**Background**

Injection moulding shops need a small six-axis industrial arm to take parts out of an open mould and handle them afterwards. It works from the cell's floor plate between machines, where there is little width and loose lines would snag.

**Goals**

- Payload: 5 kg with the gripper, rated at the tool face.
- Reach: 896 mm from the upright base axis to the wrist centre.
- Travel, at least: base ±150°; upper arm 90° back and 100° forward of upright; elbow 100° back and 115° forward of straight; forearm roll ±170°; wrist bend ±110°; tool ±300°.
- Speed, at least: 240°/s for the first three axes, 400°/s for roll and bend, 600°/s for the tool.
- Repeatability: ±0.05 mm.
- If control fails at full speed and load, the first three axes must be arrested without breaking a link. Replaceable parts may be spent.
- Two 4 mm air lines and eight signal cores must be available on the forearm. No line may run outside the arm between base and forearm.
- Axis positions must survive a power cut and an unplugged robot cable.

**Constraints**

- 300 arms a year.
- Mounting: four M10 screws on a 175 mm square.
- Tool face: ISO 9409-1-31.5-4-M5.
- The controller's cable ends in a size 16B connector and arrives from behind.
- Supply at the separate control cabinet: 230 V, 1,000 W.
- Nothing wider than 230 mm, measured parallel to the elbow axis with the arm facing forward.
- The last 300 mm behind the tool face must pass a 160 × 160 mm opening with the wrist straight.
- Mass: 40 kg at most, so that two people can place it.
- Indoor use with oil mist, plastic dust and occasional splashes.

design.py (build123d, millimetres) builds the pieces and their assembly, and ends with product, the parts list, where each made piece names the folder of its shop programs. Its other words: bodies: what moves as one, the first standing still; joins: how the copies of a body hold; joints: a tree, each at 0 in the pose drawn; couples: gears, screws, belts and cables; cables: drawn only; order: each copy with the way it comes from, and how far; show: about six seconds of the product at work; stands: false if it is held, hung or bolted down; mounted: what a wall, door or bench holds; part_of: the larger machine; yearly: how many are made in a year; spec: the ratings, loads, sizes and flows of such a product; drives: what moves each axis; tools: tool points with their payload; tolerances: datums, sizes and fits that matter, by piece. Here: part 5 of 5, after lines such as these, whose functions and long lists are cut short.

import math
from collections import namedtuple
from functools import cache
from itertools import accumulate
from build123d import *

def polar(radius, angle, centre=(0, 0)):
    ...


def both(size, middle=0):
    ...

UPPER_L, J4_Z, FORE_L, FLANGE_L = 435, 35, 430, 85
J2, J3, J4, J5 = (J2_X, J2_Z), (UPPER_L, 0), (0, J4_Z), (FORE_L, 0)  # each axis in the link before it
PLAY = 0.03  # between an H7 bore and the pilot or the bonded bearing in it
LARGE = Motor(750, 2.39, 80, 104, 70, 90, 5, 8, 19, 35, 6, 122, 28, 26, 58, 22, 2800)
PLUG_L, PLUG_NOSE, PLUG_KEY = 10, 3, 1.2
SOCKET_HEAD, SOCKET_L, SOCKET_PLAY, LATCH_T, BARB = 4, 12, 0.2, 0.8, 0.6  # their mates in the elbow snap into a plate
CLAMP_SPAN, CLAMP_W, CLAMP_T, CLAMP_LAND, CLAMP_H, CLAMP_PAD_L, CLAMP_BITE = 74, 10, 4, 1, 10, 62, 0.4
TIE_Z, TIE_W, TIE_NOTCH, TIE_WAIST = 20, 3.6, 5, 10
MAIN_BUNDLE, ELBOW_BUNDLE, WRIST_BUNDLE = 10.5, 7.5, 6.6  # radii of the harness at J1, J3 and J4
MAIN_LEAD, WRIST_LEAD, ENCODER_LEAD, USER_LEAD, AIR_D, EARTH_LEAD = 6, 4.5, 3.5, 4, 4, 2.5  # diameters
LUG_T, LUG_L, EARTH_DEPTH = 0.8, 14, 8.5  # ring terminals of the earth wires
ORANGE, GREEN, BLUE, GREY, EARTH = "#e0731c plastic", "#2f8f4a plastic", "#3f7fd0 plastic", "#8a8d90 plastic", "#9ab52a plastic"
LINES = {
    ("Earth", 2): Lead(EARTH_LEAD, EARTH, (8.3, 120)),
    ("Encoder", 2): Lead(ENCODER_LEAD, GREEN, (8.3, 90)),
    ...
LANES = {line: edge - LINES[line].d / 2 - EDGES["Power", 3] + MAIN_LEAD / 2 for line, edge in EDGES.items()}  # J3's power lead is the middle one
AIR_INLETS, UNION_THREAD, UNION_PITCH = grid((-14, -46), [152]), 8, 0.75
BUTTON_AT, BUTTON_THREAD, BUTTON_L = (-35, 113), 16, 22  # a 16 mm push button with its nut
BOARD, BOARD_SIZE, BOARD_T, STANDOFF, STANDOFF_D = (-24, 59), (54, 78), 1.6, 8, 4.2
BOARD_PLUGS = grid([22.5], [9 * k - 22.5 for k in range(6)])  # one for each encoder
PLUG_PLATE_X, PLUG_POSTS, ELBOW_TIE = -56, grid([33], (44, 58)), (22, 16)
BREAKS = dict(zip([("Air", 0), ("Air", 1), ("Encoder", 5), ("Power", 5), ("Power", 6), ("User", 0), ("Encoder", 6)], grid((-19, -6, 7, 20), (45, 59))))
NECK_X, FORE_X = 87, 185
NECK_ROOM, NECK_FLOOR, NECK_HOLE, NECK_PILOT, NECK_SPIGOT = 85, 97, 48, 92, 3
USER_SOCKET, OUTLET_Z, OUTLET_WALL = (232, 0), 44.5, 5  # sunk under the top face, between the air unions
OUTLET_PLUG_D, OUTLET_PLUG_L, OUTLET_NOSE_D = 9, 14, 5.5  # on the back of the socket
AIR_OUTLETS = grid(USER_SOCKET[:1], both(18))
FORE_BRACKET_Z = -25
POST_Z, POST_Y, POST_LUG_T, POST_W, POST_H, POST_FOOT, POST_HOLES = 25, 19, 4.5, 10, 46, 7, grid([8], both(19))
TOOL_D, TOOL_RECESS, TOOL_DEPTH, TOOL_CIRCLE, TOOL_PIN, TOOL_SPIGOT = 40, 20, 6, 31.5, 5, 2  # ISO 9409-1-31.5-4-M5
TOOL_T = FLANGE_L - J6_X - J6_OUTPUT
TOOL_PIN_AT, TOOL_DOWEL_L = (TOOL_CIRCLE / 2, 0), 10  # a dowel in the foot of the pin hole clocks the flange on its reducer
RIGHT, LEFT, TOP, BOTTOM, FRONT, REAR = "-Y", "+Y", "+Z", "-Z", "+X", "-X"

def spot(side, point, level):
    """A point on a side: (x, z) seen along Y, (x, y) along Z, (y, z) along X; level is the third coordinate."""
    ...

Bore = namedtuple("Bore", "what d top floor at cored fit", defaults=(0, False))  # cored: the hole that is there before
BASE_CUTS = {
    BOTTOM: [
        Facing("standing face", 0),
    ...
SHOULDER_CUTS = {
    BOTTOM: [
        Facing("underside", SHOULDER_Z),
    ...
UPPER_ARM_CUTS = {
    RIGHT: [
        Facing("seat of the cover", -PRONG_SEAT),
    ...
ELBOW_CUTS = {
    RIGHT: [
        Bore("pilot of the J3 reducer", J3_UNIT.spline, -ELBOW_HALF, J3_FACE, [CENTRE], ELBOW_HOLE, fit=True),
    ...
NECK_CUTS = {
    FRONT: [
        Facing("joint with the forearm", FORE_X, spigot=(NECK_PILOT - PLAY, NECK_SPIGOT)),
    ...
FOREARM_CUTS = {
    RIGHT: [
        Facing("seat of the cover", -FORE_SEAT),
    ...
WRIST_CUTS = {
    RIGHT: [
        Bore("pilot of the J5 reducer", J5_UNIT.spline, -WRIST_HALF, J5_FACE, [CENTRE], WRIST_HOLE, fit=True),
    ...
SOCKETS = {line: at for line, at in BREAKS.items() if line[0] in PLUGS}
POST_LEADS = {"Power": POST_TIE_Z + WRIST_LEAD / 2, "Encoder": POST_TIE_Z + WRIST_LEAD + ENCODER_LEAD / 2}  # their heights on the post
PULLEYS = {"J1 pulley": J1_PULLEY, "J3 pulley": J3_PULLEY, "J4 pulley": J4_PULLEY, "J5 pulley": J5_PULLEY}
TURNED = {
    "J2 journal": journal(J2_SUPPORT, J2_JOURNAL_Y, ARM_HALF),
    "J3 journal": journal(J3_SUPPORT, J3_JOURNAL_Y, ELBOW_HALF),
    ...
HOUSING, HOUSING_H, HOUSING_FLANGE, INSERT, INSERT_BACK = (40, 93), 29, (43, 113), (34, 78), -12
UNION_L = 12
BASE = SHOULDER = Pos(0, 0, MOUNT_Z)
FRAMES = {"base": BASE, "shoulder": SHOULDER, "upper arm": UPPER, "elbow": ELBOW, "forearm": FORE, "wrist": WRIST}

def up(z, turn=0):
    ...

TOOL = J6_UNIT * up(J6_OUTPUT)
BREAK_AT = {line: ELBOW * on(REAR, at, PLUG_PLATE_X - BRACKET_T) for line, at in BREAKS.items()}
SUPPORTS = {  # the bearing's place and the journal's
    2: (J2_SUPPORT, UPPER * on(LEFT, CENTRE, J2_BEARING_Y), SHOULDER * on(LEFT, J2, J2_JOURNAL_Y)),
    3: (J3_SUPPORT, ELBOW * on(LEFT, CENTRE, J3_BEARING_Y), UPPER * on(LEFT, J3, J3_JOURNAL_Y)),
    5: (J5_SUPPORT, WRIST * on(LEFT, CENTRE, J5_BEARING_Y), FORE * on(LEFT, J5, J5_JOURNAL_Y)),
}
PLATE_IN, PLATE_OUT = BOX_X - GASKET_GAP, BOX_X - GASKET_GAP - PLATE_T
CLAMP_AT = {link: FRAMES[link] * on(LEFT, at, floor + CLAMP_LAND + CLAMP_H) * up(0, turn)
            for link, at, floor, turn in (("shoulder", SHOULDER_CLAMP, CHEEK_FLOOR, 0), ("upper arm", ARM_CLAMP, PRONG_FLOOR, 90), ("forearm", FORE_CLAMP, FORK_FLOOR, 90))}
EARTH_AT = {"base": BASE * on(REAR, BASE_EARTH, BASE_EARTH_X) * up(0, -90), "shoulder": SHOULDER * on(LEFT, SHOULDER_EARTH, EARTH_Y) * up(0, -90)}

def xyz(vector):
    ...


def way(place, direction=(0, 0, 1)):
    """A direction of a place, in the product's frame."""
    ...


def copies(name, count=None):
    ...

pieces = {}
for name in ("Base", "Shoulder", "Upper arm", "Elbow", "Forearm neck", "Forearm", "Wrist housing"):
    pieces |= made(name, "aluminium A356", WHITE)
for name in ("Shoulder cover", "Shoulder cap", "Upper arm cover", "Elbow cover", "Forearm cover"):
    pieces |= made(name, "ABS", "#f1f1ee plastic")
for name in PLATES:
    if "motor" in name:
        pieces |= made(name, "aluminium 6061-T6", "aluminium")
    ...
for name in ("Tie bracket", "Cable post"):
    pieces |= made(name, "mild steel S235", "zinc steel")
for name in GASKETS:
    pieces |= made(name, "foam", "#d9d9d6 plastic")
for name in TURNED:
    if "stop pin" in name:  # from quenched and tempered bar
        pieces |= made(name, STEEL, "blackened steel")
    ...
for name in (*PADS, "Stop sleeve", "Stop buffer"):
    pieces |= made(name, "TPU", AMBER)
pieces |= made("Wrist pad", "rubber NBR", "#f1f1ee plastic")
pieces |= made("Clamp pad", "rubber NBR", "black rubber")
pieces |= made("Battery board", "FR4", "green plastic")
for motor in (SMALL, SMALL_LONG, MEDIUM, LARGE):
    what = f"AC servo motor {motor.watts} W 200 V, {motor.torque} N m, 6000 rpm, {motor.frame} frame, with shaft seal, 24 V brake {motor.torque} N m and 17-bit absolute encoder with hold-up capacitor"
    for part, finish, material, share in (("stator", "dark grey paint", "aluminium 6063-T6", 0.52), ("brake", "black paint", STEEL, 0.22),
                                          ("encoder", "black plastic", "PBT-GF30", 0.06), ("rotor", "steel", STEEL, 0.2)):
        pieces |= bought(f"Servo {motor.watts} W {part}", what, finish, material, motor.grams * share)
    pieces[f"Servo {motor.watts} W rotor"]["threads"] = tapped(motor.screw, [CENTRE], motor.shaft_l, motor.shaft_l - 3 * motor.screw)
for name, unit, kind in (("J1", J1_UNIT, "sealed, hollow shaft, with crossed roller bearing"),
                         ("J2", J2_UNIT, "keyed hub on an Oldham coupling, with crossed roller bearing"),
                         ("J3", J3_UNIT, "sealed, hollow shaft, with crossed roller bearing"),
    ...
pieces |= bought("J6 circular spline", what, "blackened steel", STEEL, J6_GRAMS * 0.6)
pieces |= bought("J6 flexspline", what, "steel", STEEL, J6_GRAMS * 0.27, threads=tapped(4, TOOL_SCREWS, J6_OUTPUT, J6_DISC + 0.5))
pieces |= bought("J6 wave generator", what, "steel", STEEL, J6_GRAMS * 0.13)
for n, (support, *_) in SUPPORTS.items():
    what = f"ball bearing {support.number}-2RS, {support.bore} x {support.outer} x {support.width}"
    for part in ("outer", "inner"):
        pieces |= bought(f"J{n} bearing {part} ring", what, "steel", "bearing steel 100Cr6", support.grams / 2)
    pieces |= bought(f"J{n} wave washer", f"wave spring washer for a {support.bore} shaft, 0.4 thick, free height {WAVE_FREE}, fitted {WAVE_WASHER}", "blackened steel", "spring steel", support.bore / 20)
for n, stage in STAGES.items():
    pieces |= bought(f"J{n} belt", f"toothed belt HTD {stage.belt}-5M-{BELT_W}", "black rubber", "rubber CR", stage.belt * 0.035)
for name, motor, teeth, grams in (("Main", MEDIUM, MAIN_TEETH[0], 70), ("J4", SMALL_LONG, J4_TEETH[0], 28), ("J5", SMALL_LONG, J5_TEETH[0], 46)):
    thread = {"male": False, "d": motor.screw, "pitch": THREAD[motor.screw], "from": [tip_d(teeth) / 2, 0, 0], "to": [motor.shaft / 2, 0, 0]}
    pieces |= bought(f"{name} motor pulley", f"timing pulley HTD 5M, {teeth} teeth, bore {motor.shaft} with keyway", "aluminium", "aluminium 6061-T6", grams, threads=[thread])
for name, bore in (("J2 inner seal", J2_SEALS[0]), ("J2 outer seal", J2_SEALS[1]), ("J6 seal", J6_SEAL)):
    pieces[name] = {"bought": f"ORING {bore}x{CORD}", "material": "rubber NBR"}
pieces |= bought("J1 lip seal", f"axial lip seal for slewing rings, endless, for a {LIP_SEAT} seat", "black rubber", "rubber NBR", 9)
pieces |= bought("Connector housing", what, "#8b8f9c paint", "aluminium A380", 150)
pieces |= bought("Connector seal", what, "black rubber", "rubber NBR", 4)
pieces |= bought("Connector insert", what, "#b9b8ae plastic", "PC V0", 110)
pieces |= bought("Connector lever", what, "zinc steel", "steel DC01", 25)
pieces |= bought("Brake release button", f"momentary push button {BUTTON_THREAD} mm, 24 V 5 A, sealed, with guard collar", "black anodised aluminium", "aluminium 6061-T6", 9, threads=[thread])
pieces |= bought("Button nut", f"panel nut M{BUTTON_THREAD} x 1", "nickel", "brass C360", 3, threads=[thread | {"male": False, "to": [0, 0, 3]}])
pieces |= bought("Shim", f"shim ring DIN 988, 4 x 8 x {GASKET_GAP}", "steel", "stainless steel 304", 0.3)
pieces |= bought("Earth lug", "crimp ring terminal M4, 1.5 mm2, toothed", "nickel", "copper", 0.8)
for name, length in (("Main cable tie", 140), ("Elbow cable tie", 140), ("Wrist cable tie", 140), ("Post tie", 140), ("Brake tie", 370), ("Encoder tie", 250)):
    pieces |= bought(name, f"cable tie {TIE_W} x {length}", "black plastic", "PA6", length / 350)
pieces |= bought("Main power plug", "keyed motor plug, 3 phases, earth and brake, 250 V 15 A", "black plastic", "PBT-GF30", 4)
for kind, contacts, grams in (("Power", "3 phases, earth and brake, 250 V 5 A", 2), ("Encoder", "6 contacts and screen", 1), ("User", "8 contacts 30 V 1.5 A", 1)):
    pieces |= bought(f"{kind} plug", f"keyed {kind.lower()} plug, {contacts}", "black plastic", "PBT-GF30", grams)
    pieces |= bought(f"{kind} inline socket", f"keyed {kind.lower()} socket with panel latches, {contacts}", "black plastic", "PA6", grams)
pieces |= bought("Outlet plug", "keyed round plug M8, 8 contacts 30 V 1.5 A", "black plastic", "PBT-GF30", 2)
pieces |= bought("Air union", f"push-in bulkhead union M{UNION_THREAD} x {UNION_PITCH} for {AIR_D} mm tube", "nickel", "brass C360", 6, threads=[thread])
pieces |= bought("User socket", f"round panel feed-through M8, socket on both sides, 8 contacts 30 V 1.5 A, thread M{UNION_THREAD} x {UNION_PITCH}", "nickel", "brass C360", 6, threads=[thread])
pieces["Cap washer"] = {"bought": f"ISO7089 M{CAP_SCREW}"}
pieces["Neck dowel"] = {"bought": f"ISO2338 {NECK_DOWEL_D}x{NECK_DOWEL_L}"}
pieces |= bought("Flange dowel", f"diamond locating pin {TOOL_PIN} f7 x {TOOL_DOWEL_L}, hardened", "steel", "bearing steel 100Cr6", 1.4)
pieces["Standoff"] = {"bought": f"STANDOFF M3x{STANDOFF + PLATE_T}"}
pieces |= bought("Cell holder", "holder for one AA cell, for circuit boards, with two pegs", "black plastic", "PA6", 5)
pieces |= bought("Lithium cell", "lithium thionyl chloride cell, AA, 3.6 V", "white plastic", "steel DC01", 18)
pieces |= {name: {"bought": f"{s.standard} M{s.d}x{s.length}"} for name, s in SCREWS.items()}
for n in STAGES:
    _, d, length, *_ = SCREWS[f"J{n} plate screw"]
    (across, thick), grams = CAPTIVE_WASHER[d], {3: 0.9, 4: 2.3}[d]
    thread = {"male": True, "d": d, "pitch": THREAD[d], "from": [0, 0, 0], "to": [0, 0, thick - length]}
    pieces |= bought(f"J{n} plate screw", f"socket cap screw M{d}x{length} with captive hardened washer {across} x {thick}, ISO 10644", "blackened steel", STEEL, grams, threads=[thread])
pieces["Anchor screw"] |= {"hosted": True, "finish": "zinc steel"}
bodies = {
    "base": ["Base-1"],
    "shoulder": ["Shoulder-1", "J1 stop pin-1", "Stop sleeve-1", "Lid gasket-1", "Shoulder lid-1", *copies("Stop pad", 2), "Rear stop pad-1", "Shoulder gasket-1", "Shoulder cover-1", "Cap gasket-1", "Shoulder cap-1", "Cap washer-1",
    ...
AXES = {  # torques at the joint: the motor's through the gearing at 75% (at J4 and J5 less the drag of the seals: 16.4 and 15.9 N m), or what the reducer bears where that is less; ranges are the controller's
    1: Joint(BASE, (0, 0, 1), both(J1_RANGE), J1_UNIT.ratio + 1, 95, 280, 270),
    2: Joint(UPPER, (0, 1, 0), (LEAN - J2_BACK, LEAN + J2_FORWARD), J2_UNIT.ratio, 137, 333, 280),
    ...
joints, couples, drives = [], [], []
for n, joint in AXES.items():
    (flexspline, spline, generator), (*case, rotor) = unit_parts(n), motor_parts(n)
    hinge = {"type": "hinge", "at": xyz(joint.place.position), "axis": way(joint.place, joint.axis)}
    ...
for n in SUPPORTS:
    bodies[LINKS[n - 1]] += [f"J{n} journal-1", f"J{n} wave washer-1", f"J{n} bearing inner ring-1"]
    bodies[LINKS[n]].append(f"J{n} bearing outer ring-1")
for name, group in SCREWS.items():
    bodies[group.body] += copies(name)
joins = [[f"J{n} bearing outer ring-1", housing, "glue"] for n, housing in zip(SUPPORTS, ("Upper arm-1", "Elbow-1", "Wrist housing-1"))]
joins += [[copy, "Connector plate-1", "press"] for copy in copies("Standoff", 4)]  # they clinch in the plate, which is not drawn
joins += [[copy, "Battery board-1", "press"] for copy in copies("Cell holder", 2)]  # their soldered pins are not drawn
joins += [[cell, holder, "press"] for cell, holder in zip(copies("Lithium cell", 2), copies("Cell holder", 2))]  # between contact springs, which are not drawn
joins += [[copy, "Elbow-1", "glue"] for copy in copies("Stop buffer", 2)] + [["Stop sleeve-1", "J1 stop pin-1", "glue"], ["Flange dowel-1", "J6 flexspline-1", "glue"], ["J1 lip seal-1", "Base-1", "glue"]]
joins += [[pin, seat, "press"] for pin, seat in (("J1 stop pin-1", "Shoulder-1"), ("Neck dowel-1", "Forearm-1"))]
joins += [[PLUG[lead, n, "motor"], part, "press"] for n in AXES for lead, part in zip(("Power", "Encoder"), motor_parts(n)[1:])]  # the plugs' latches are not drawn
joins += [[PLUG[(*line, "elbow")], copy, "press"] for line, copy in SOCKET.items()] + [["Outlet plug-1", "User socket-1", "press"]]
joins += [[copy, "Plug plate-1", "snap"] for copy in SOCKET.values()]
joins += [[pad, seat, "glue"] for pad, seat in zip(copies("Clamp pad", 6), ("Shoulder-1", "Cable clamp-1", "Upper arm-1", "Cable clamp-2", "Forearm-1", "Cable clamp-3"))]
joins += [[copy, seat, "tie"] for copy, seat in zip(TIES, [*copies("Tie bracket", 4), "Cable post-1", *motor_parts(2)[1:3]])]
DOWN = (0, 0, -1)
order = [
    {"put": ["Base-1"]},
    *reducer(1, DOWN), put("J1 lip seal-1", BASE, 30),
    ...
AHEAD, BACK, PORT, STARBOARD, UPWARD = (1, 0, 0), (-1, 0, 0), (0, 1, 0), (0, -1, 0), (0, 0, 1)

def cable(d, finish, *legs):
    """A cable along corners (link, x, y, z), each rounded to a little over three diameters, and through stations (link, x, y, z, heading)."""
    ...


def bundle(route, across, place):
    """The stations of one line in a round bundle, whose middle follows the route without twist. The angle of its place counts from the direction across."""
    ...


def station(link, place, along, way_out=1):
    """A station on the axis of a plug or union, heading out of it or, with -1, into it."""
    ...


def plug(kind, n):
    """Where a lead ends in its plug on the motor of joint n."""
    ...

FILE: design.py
# All lines are torsion cable for 360 degrees a metre, and are held on both sides of each joint. Between, they have a slack loop that winds and unwinds:
# at least 0.475 m for the 170 degrees each way of J1, 0.36 m for the 122 of J3 and 0.53 m for the 190 of J4; at J2 and J5 flat bows bend, and do not twist.
LOOP_Z, LOOP_Y = 245, 83
J1_LOOP = [("shoulder", 0, 0, LOOP_Z - 25, UPWARD), *(("shoulder", x, y, LOOP_Z, heading) for x, y, heading in (
    (25, 0, AHEAD), (52, -27, STARBOARD), (22, -57, BACK), (-20, -57, BACK), (-57, -15, PORT), (-28, 13, AHEAD), (0, 41, PORT)))]
J3_LOOP = [("upper arm", UPPER_L - 62, LOOP_Y - 3, 10, (4, 1, 3)), *(("upper arm", UPPER_L + x, LOOP_Y, z, heading) for x, z, heading in (
    (0, 42, AHEAD), (42, 0, DOWN), (42, -23, DOWN), (21, -44, BACK), (0, -23, UPWARD))), ("upper arm", UPPER_L, LOOP_Y - 23, 0, STARBOARD),
    ("elbow", 0, 47, 0, STARBOARD), ("elbow", -25, *ELBOW_TIE, BACK), ("elbow", PLUG_PLATE_X, *ELBOW_TIE, BACK)]
COIL_X, COIL_R, COIL_PITCH, COIL_TURNS, FORE_TIE_Z = 138, 31, 17, 1.75, FORE_BRACKET_Z + WRIST_BUNDLE
J4_COIL = [("forearm", COIL_X + COIL_PITCH * a / 360, *polar(COIL_R, a - 90), (COIL_PITCH / math.tau, *polar(COIL_R, a))) for a in range(0, round(360 * COIL_TURNS) + 1, 45)]
J4_LOOP = [("elbow", 0, *J4, AHEAD), ("elbow", 30, *J4, AHEAD), ("forearm", 94, 0, 0, AHEAD), ("forearm", 111, -7, 2, (1, -1, 0.1)), ("forearm", 128, -20, -11, (3, 0, -5)),
           *J4_COIL, ("forearm", 179, -10, -20, (3, 4, 0.3)), ("forearm", 198, 0, FORE_TIE_Z, AHEAD), ("forearm", 212, 0, FORE_TIE_Z, AHEAD)]
TERMINALS = PLATE_OUT - INSERT_BACK


def from_base(place, start=None):
    """From the connector round a bow that lets the rear plate come away, up the J1 axis through tie and tube, and once round the shoulder's drum."""
    x, y = polar(*place)
    start = start or [("base", TERMINALS, 33 + x, 100 + y), ("base", y / 3 - 92, 33 + x, 100 + y)]
    return [*start, ("base", x, 62 + x, 45 + y), ("base", x, y, 45 + y), ("base", x, y, 135), *bundle(J1_LOOP, AHEAD, place)]


def inlet(k):
    (at, z), y = AIR_INLETS[k], 48 + 5 * k
    return [("base", PLATE_OUT + UNION_L, at, z), ("base", -114, at, z), ("base", -112, y, z - 14 - 8 * k), ("base", -112, y, 86)]


def clamped(link, line):
    """Through its groove in the clamp of that link, going up the arm."""
    at = FRAMES[link].inverse() * CLAMP_AT[link]
    return [(link, *(at * Pos(LANES[line], y, -CLAMP_H / 2)).position, way(at, STARBOARD)) for y in both(-CLAMP_W / 2 - 1)]


def over_j2(line):
    """In two layers round a slack bow to the J2 axis. Nothing stands out of the motor's back, over which the bow swings."""
    lane, y = LANES[line], (88, 94.5)[list(LINES).index(line) % 2]
    return [("shoulder", lane + 10, y / 2 + 33, 328, (5, 3, 4)), ("shoulder", 66 + 0.9 * lane, y, 354), ("upper arm", -2, y, -0.6 * lane)]


def to_waist(line):
    """Along the J2 motor's flat, under its tie, through the journal into the barrel."""
    x, z = LARGE.frame / 2 + LINES[line].d / 2, -LANES[line]
    return [("upper arm", x, over_j2(line)[-1][2], z), ("upper arm", x, 15, z)]


def to_elbow(line):
    """Out of the waist, under the clamp in the left prong, round a loop into the J3 journal, and through the tie in the elbow."""
    held = clamped("upper arm", line)
    _, _, y, z, _ = held[0]
    return [("upper arm", 165, 15, z), ("upper arm", 222, y, z), *held, *bundle(J3_LOOP, (-3, 0, 4), LINES[line].elbow)]


def turn_back(last, end):
    """Half a turn under the elbow cover, from a station that heads rearward to one that heads forward."""
    (link, _, *start, _), (_, x, *stop, _) = last, end
    step = Vector(0, *stop) - Vector(0, *start)
    return [(link, x, *start, BACK), (link, *(Vector(x, *start) + step / 2 - Vector(min(step.length / 2, 19), 0, 0)), tuple(step)), end]


def last_run(line, last):
    """From the bundle's last station to the plug, union or socket."""
    kind, n = line
    if kind in ("Air", "User"):
        at, z = (AIR_OUTLETS[n], OUTLET_Z - UNION_L) if kind == "Air" else (USER_SOCKET, OUTLET_Z - UNION_L - OUTLET_PLUG_L)
        return [("forearm", *at, last[3] + 20, UPWARD), ("forearm", *at, z, UPWARD)]
    link, x, y, z, _ = end = plug(kind, n)
    if n == 4:
        top = z + 3.2 * LINES[line].d
        return [*turn_back(last, (link, -72, y - 5 * (kind == "Power"), top, AHEAD)), (link, x + z - top, y, top, AHEAD), end]
    if n == 6:  # past the J5 motor, under the forearm's clamp, round the J5 axis in a flat bow to the tie on the wrist's post, and down through the journal
        held, level, outside = clamped("forearm", line), POST_Y + POST_LEADS[kind], POST_Z + LINES[line].d / 2
        _, _, low, lane, _ = held[0]
        past = [("forearm", at, low + 11 * (kind == "Power"), lane, AHEAD) for at in (285, 326)]
        bow = [("forearm", FORE_L - 38, level, lane - 10, (5, 1, -3)), ("forearm", FORE_L, level, -35, AHEAD), ("forearm", FORE_L + 32, level, -2, UPWARD)]
        down = {"Power": (-13, level - 8, 2, (7, -4, -5)), "Encoder": (-20, level - 5, 13, (-1, -3, -4))}[kind]
        return [*past, *held, *bow, *((link, at, level, outside, BACK) for at in both(-TIE_W / 2)), (link, *down), end]
    return {2: [(link, x, over_j2(line)[-1][2], z)], 3: [(link, 130, 15, -LANES[line]), (link, x - 24, y, z)], 5: [(link, x - 12, y, z, AHEAD)]}[n] + [end]


def lead(line):
    """From the base to its motor or to the plug plate in the elbow."""
    (kind, n), (d, finish, main, elbow, _) = line, LINES[line]
    legs = from_base(main, inlet(n) if kind == "Air" else None) + clamped("shoulder", line)
    if kind == "Earth":
        return cable(d, finish, *legs, ("shoulder", -30, 80, 360), *to_lug("shoulder"))
    legs += over_j2(line) + (to_waist(line) if n != 2 else []) + (to_elbow(line) if elbow else [])
    if line in BREAKS:
        return cable(d, finish, *legs, *turn_back(legs[-1], station("elbow", BREAK_AT[line], SOCKET_HEAD + PLUG_L if line in SOCKETS else 6, -1)))
    return cable(d, finish, *legs, *last_run(line, legs[-1]))


def forearm_lead(line):
    """From the plug plate along the J4 axis through tie and tube, round the coil in the neck, and through the tie in the forearm."""
    legs = bundle(J4_LOOP, PORT, LINES[line].wrist)
    return cable(*LINES[line][:2], station("elbow", BREAK_AT[line], -SOCKET_L if line in SOCKETS else -UNION_L, -1), *legs, *last_run(line, legs[-1]))


def battery_pair(n, lead):
    """From its plug on the board into the encoder's lead, and on inside it."""
    (y, z), (_, *at) = BOARD_PLUGS[n - 1], (BASE.inverse() * Pos(lead["through"][0][1])).position
    y, z = BOARD[0] + y, BOARD[1] + z
    pair = cable(1.6, "red plastic", ("base", PLATE_IN + STANDOFF + BOARD_T, y, z), ("base", -114, y, z), ("base", -114, *at), ("base", -106, *at))
    return pair | {"through": pair["through"] + lead["through"][1:]}


def to_lug(link):
    """The last run of an earth wire, into its terminal."""
    return [(link, *(FRAMES[link].inverse() * EARTH_AT[link] * Pos(LUG_L + x, 0, 2)).position) for x in (25, 0)]


# Rails, all from the controller's cabinet (230 V AC, 1 kVA; its two-channel stop cuts the drives and drops the brakes) through the base connector:
#   six drive outputs, 200 V three-phase: J2 4.5 A (14 A peak), J1 and J3 2.6 A (8 A peak), J4 and J5 1.5 A (4.5 A peak), J6 1 A (3 A peak), and six brake outputs, 24 V 0.4 A:
#     each motor's power lead has its three phases, its earth and its brake's pair; J1 to J3 have cores of 0.75 mm2 and plugs of 15 A, J4 to J6 0.34 mm2 and 5 A;
#   encoder supply, 5 V 0.15 A each, and serial data: each encoder has a screened lead of its own, of three twisted pairs;
#   eight cores for the user's gripper, 24 V 1.5 A, to the socket on the forearm;
#   the release button, an input of the cabinet: it frees only the one brake that is chosen on the pendant, while the pendant's enabling switch is held too.
# The third pair of each encoder's lead leaves it in the base, for its own plug on the battery board (3.6 V 50 uA), so the turn counts outlast an unplugged cable.
# The connector has 18 of its 20 contacts of 16 A for the phases, and 52 of its 72 of 4 A for the brakes (12), encoders and screens (30), user (8) and button (2).
# Its modules unclip, and pass through the J1 belt when that is changed. While the forearm's leads are unplugged in the elbow, the encoders' capacitors hold their counts.
# The fuses are in the cabinet, and its drives guard the motors against overload.
# Earth, on the connector's own earth screws: its housing earths the rear plate; base and shoulder have a wire and a screw; each other link has its motor's earth core.
leads = {line: lead(line) for line in LINES}
J1_BOW_X, J1_BOW_Y = -35, 70  # J1's own leads run on past its motor and turn back in a bow, so that the rear plate comes away while they are plugged in
for kind, d, finish, terminal_z, corners, turn_y, y in (("Power", MAIN_LEAD, ORANGE, 86, [(TERMINALS, 40), (-105, 40), (J1_BOW_X, J1_BOW_Y)], J1_BOW_Y, 55),
                                                        ("Encoder", ENCODER_LEAD, GREEN, 70, [(TERMINALS, 26), (J1_BOW_X, 26)], 50, 50)):
    _, plug_x, _, plug_z, _ = end = plug(kind, 1)
    leads[kind, 1] = cable(d, finish, *(("base", *at, terminal_z) for at in corners), ("base", J1_BOW_X, turn_y, plug_z), ("base", plug_x, y, plug_z), end)
cables = [
    *leads.values(),
    *[forearm_lead(line) for line in BREAKS],
    *[battery_pair(n, leads["Encoder", n]) for n in AXES],
    *[cable(1.6, "white plastic", ("base", PLATE_OUT + BUTTON_L, BUTTON_AT[0], z), ("base", -112, BUTTON_AT[0], z), ("base", -118, 14, z), ("base", TERMINALS, 14, z)) for z in both(4, BUTTON_AT[1])],
    cable(EARTH_LEAD, EARTH, ("base", TERMINALS, 38, 138), ("base", -120, 38, 138), ("base", -120, 10, 172), *to_lug("base")),
]


IN_LINE, IN_LINE_ARM, IN_LINE_J5 = 0.05, 0.07, 0.04  # the zones in which the seats of one axis lie; a journal floats 0.085 at J2, 0.065 at J3 and 0.045 at J5
PIN_ZONE = 0.03


def fits(sides, first, zone=IN_LINE):
    """Every pilot and bearing seat of a casting is held to H7. The first of that side, with its floor, is the datum; those that carry one axis lie in line."""
    seats = [(side, cut) for side, cuts in sides.items() for cut in cuts if isinstance(cut, Bore) and cut.fit]
    wall = lambda side, cut: xyz(spot(side, polar(cut.d / 2, 0, cut.at[0]), (cut.top + cut.floor) / 2))
    datum = next(cut for side, cut in seats if side == first)
    datums = [xyz(spot(first, polar(datum.d / 2 - 0.5, 0, datum.at[0]), datum.floor)), wall(first, datum)]
    features = [{"at": wall(side, cut), "size": "H7", "ra": 1.6} | ({"position": zone} if side in (RIGHT, LEFT) and cut is not datum else {}) for side, cut in seats]
    return {"general": "ISO 2768-mK", "datums": datums, "features": features}


def turned_fits(name, outside=None, inside=None):
    """outside, inside: the band of each diameter that fits, by its number from the bottom."""
    sized = [(rounds[k], size) for rounds, sizes in zip(TURNED[name], (outside or {}, inside or {})) for k, size in sizes.items()]
    return {name: {"general": "ISO 2768-mK", "features": [{"at": [d / 2, 0, (low + high) / 2], "size": size, "ra": 0.8} for (d, low, high), size in sized]}}


tolerances = {"Base": fits(BASE_CUTS, TOP), "Shoulder": fits(SHOULDER_CUTS, RIGHT), "Upper arm": fits(UPPER_ARM_CUTS, RIGHT, IN_LINE_ARM), "Elbow": fits(ELBOW_CUTS, RIGHT),
              "Forearm neck": fits(NECK_CUTS, REAR), "Forearm": fits(FOREARM_CUTS, RIGHT, IN_LINE_J5), "Wrist housing": fits(WRIST_CUTS, RIGHT, IN_LINE_J5)}
tolerances["Forearm neck"]["features"].append({"at": [FORE_X + NECK_SPIGOT / 2, (NECK_PILOT - PLAY) / 2, 0], "size": "h7", "ra": 1.6})
for n in SUPPORTS:
    tolerances |= turned_fits(f"J{n} journal", {0: "h6", 1: "h6"})
for name in PULLEYS:
    tolerances |= turned_fits(name, inside={0: "H7"})
tolerances |= turned_fits("J1 stop pin", {0: "js7"}) | turned_fits("J3 stop pin", {0: "h7"}) | turned_fits("J6 adapter", {0: "h7", 2: "h7"}, {0: "H7"})
tolerances |= turned_fits("Tool flange", {0: "h7", 1: "h8"}, {0: "H7"})
tolerances["Tool flange"]["features"].append({"at": [*TOOL_PIN_AT, TOOL_T / 2], "d": TOOL_PIN, "size": "H7", "position": PIN_ZONE})

product = {
    "name": "Six-axis industrial robot arm",
    "yearly": 300,
    "pieces": pieces,
    "bodies": bodies,
    "joins": joins,
    "joints": joints,
    "couples": couples,
    "drives": drives,
    "tools": [{"on": "Tool flange-1", "at": xyz((TOOL * up(TOOL_T)).position), "payload_kg": 5}],
    "cables": cables,
    "tolerances": tolerances,
    "order": order,
    "stands": False,
    "mounted": ["Base-1", *copies("Anchor screw")],
    "part_of": "robot cell",  # which has the bed plate, the cabinet, the guards and the stop buttons
    "show": [
        {"move": {"J1": -60, "J2": 70, "J3": -45, "J4": 4, "J5": 60, "J6": 0}, "seconds": 1.2},
        {"move": {"J2": 88, "J3": -48, "J5": 45, "J6": 90}, "seconds": 0.7},
        {"move": {"J1": 20, "J2": 35, "J3": -70, "J4": 95, "J5": -50, "J6": -90}, "seconds": 1.3},
        {"move": {"J1": 115, "J2": 85, "J3": -50, "J4": 4, "J5": 50, "J6": -270}, "seconds": 1.4},
        {"move": {"J1": 0, "J2": 0, "J3": 0, "J4": 0, "J5": 0, "J6": 0}, "seconds": 1.4},
    ],
    "spec": {"grams": 34000, "volts": 230, "watts": 1000},
}
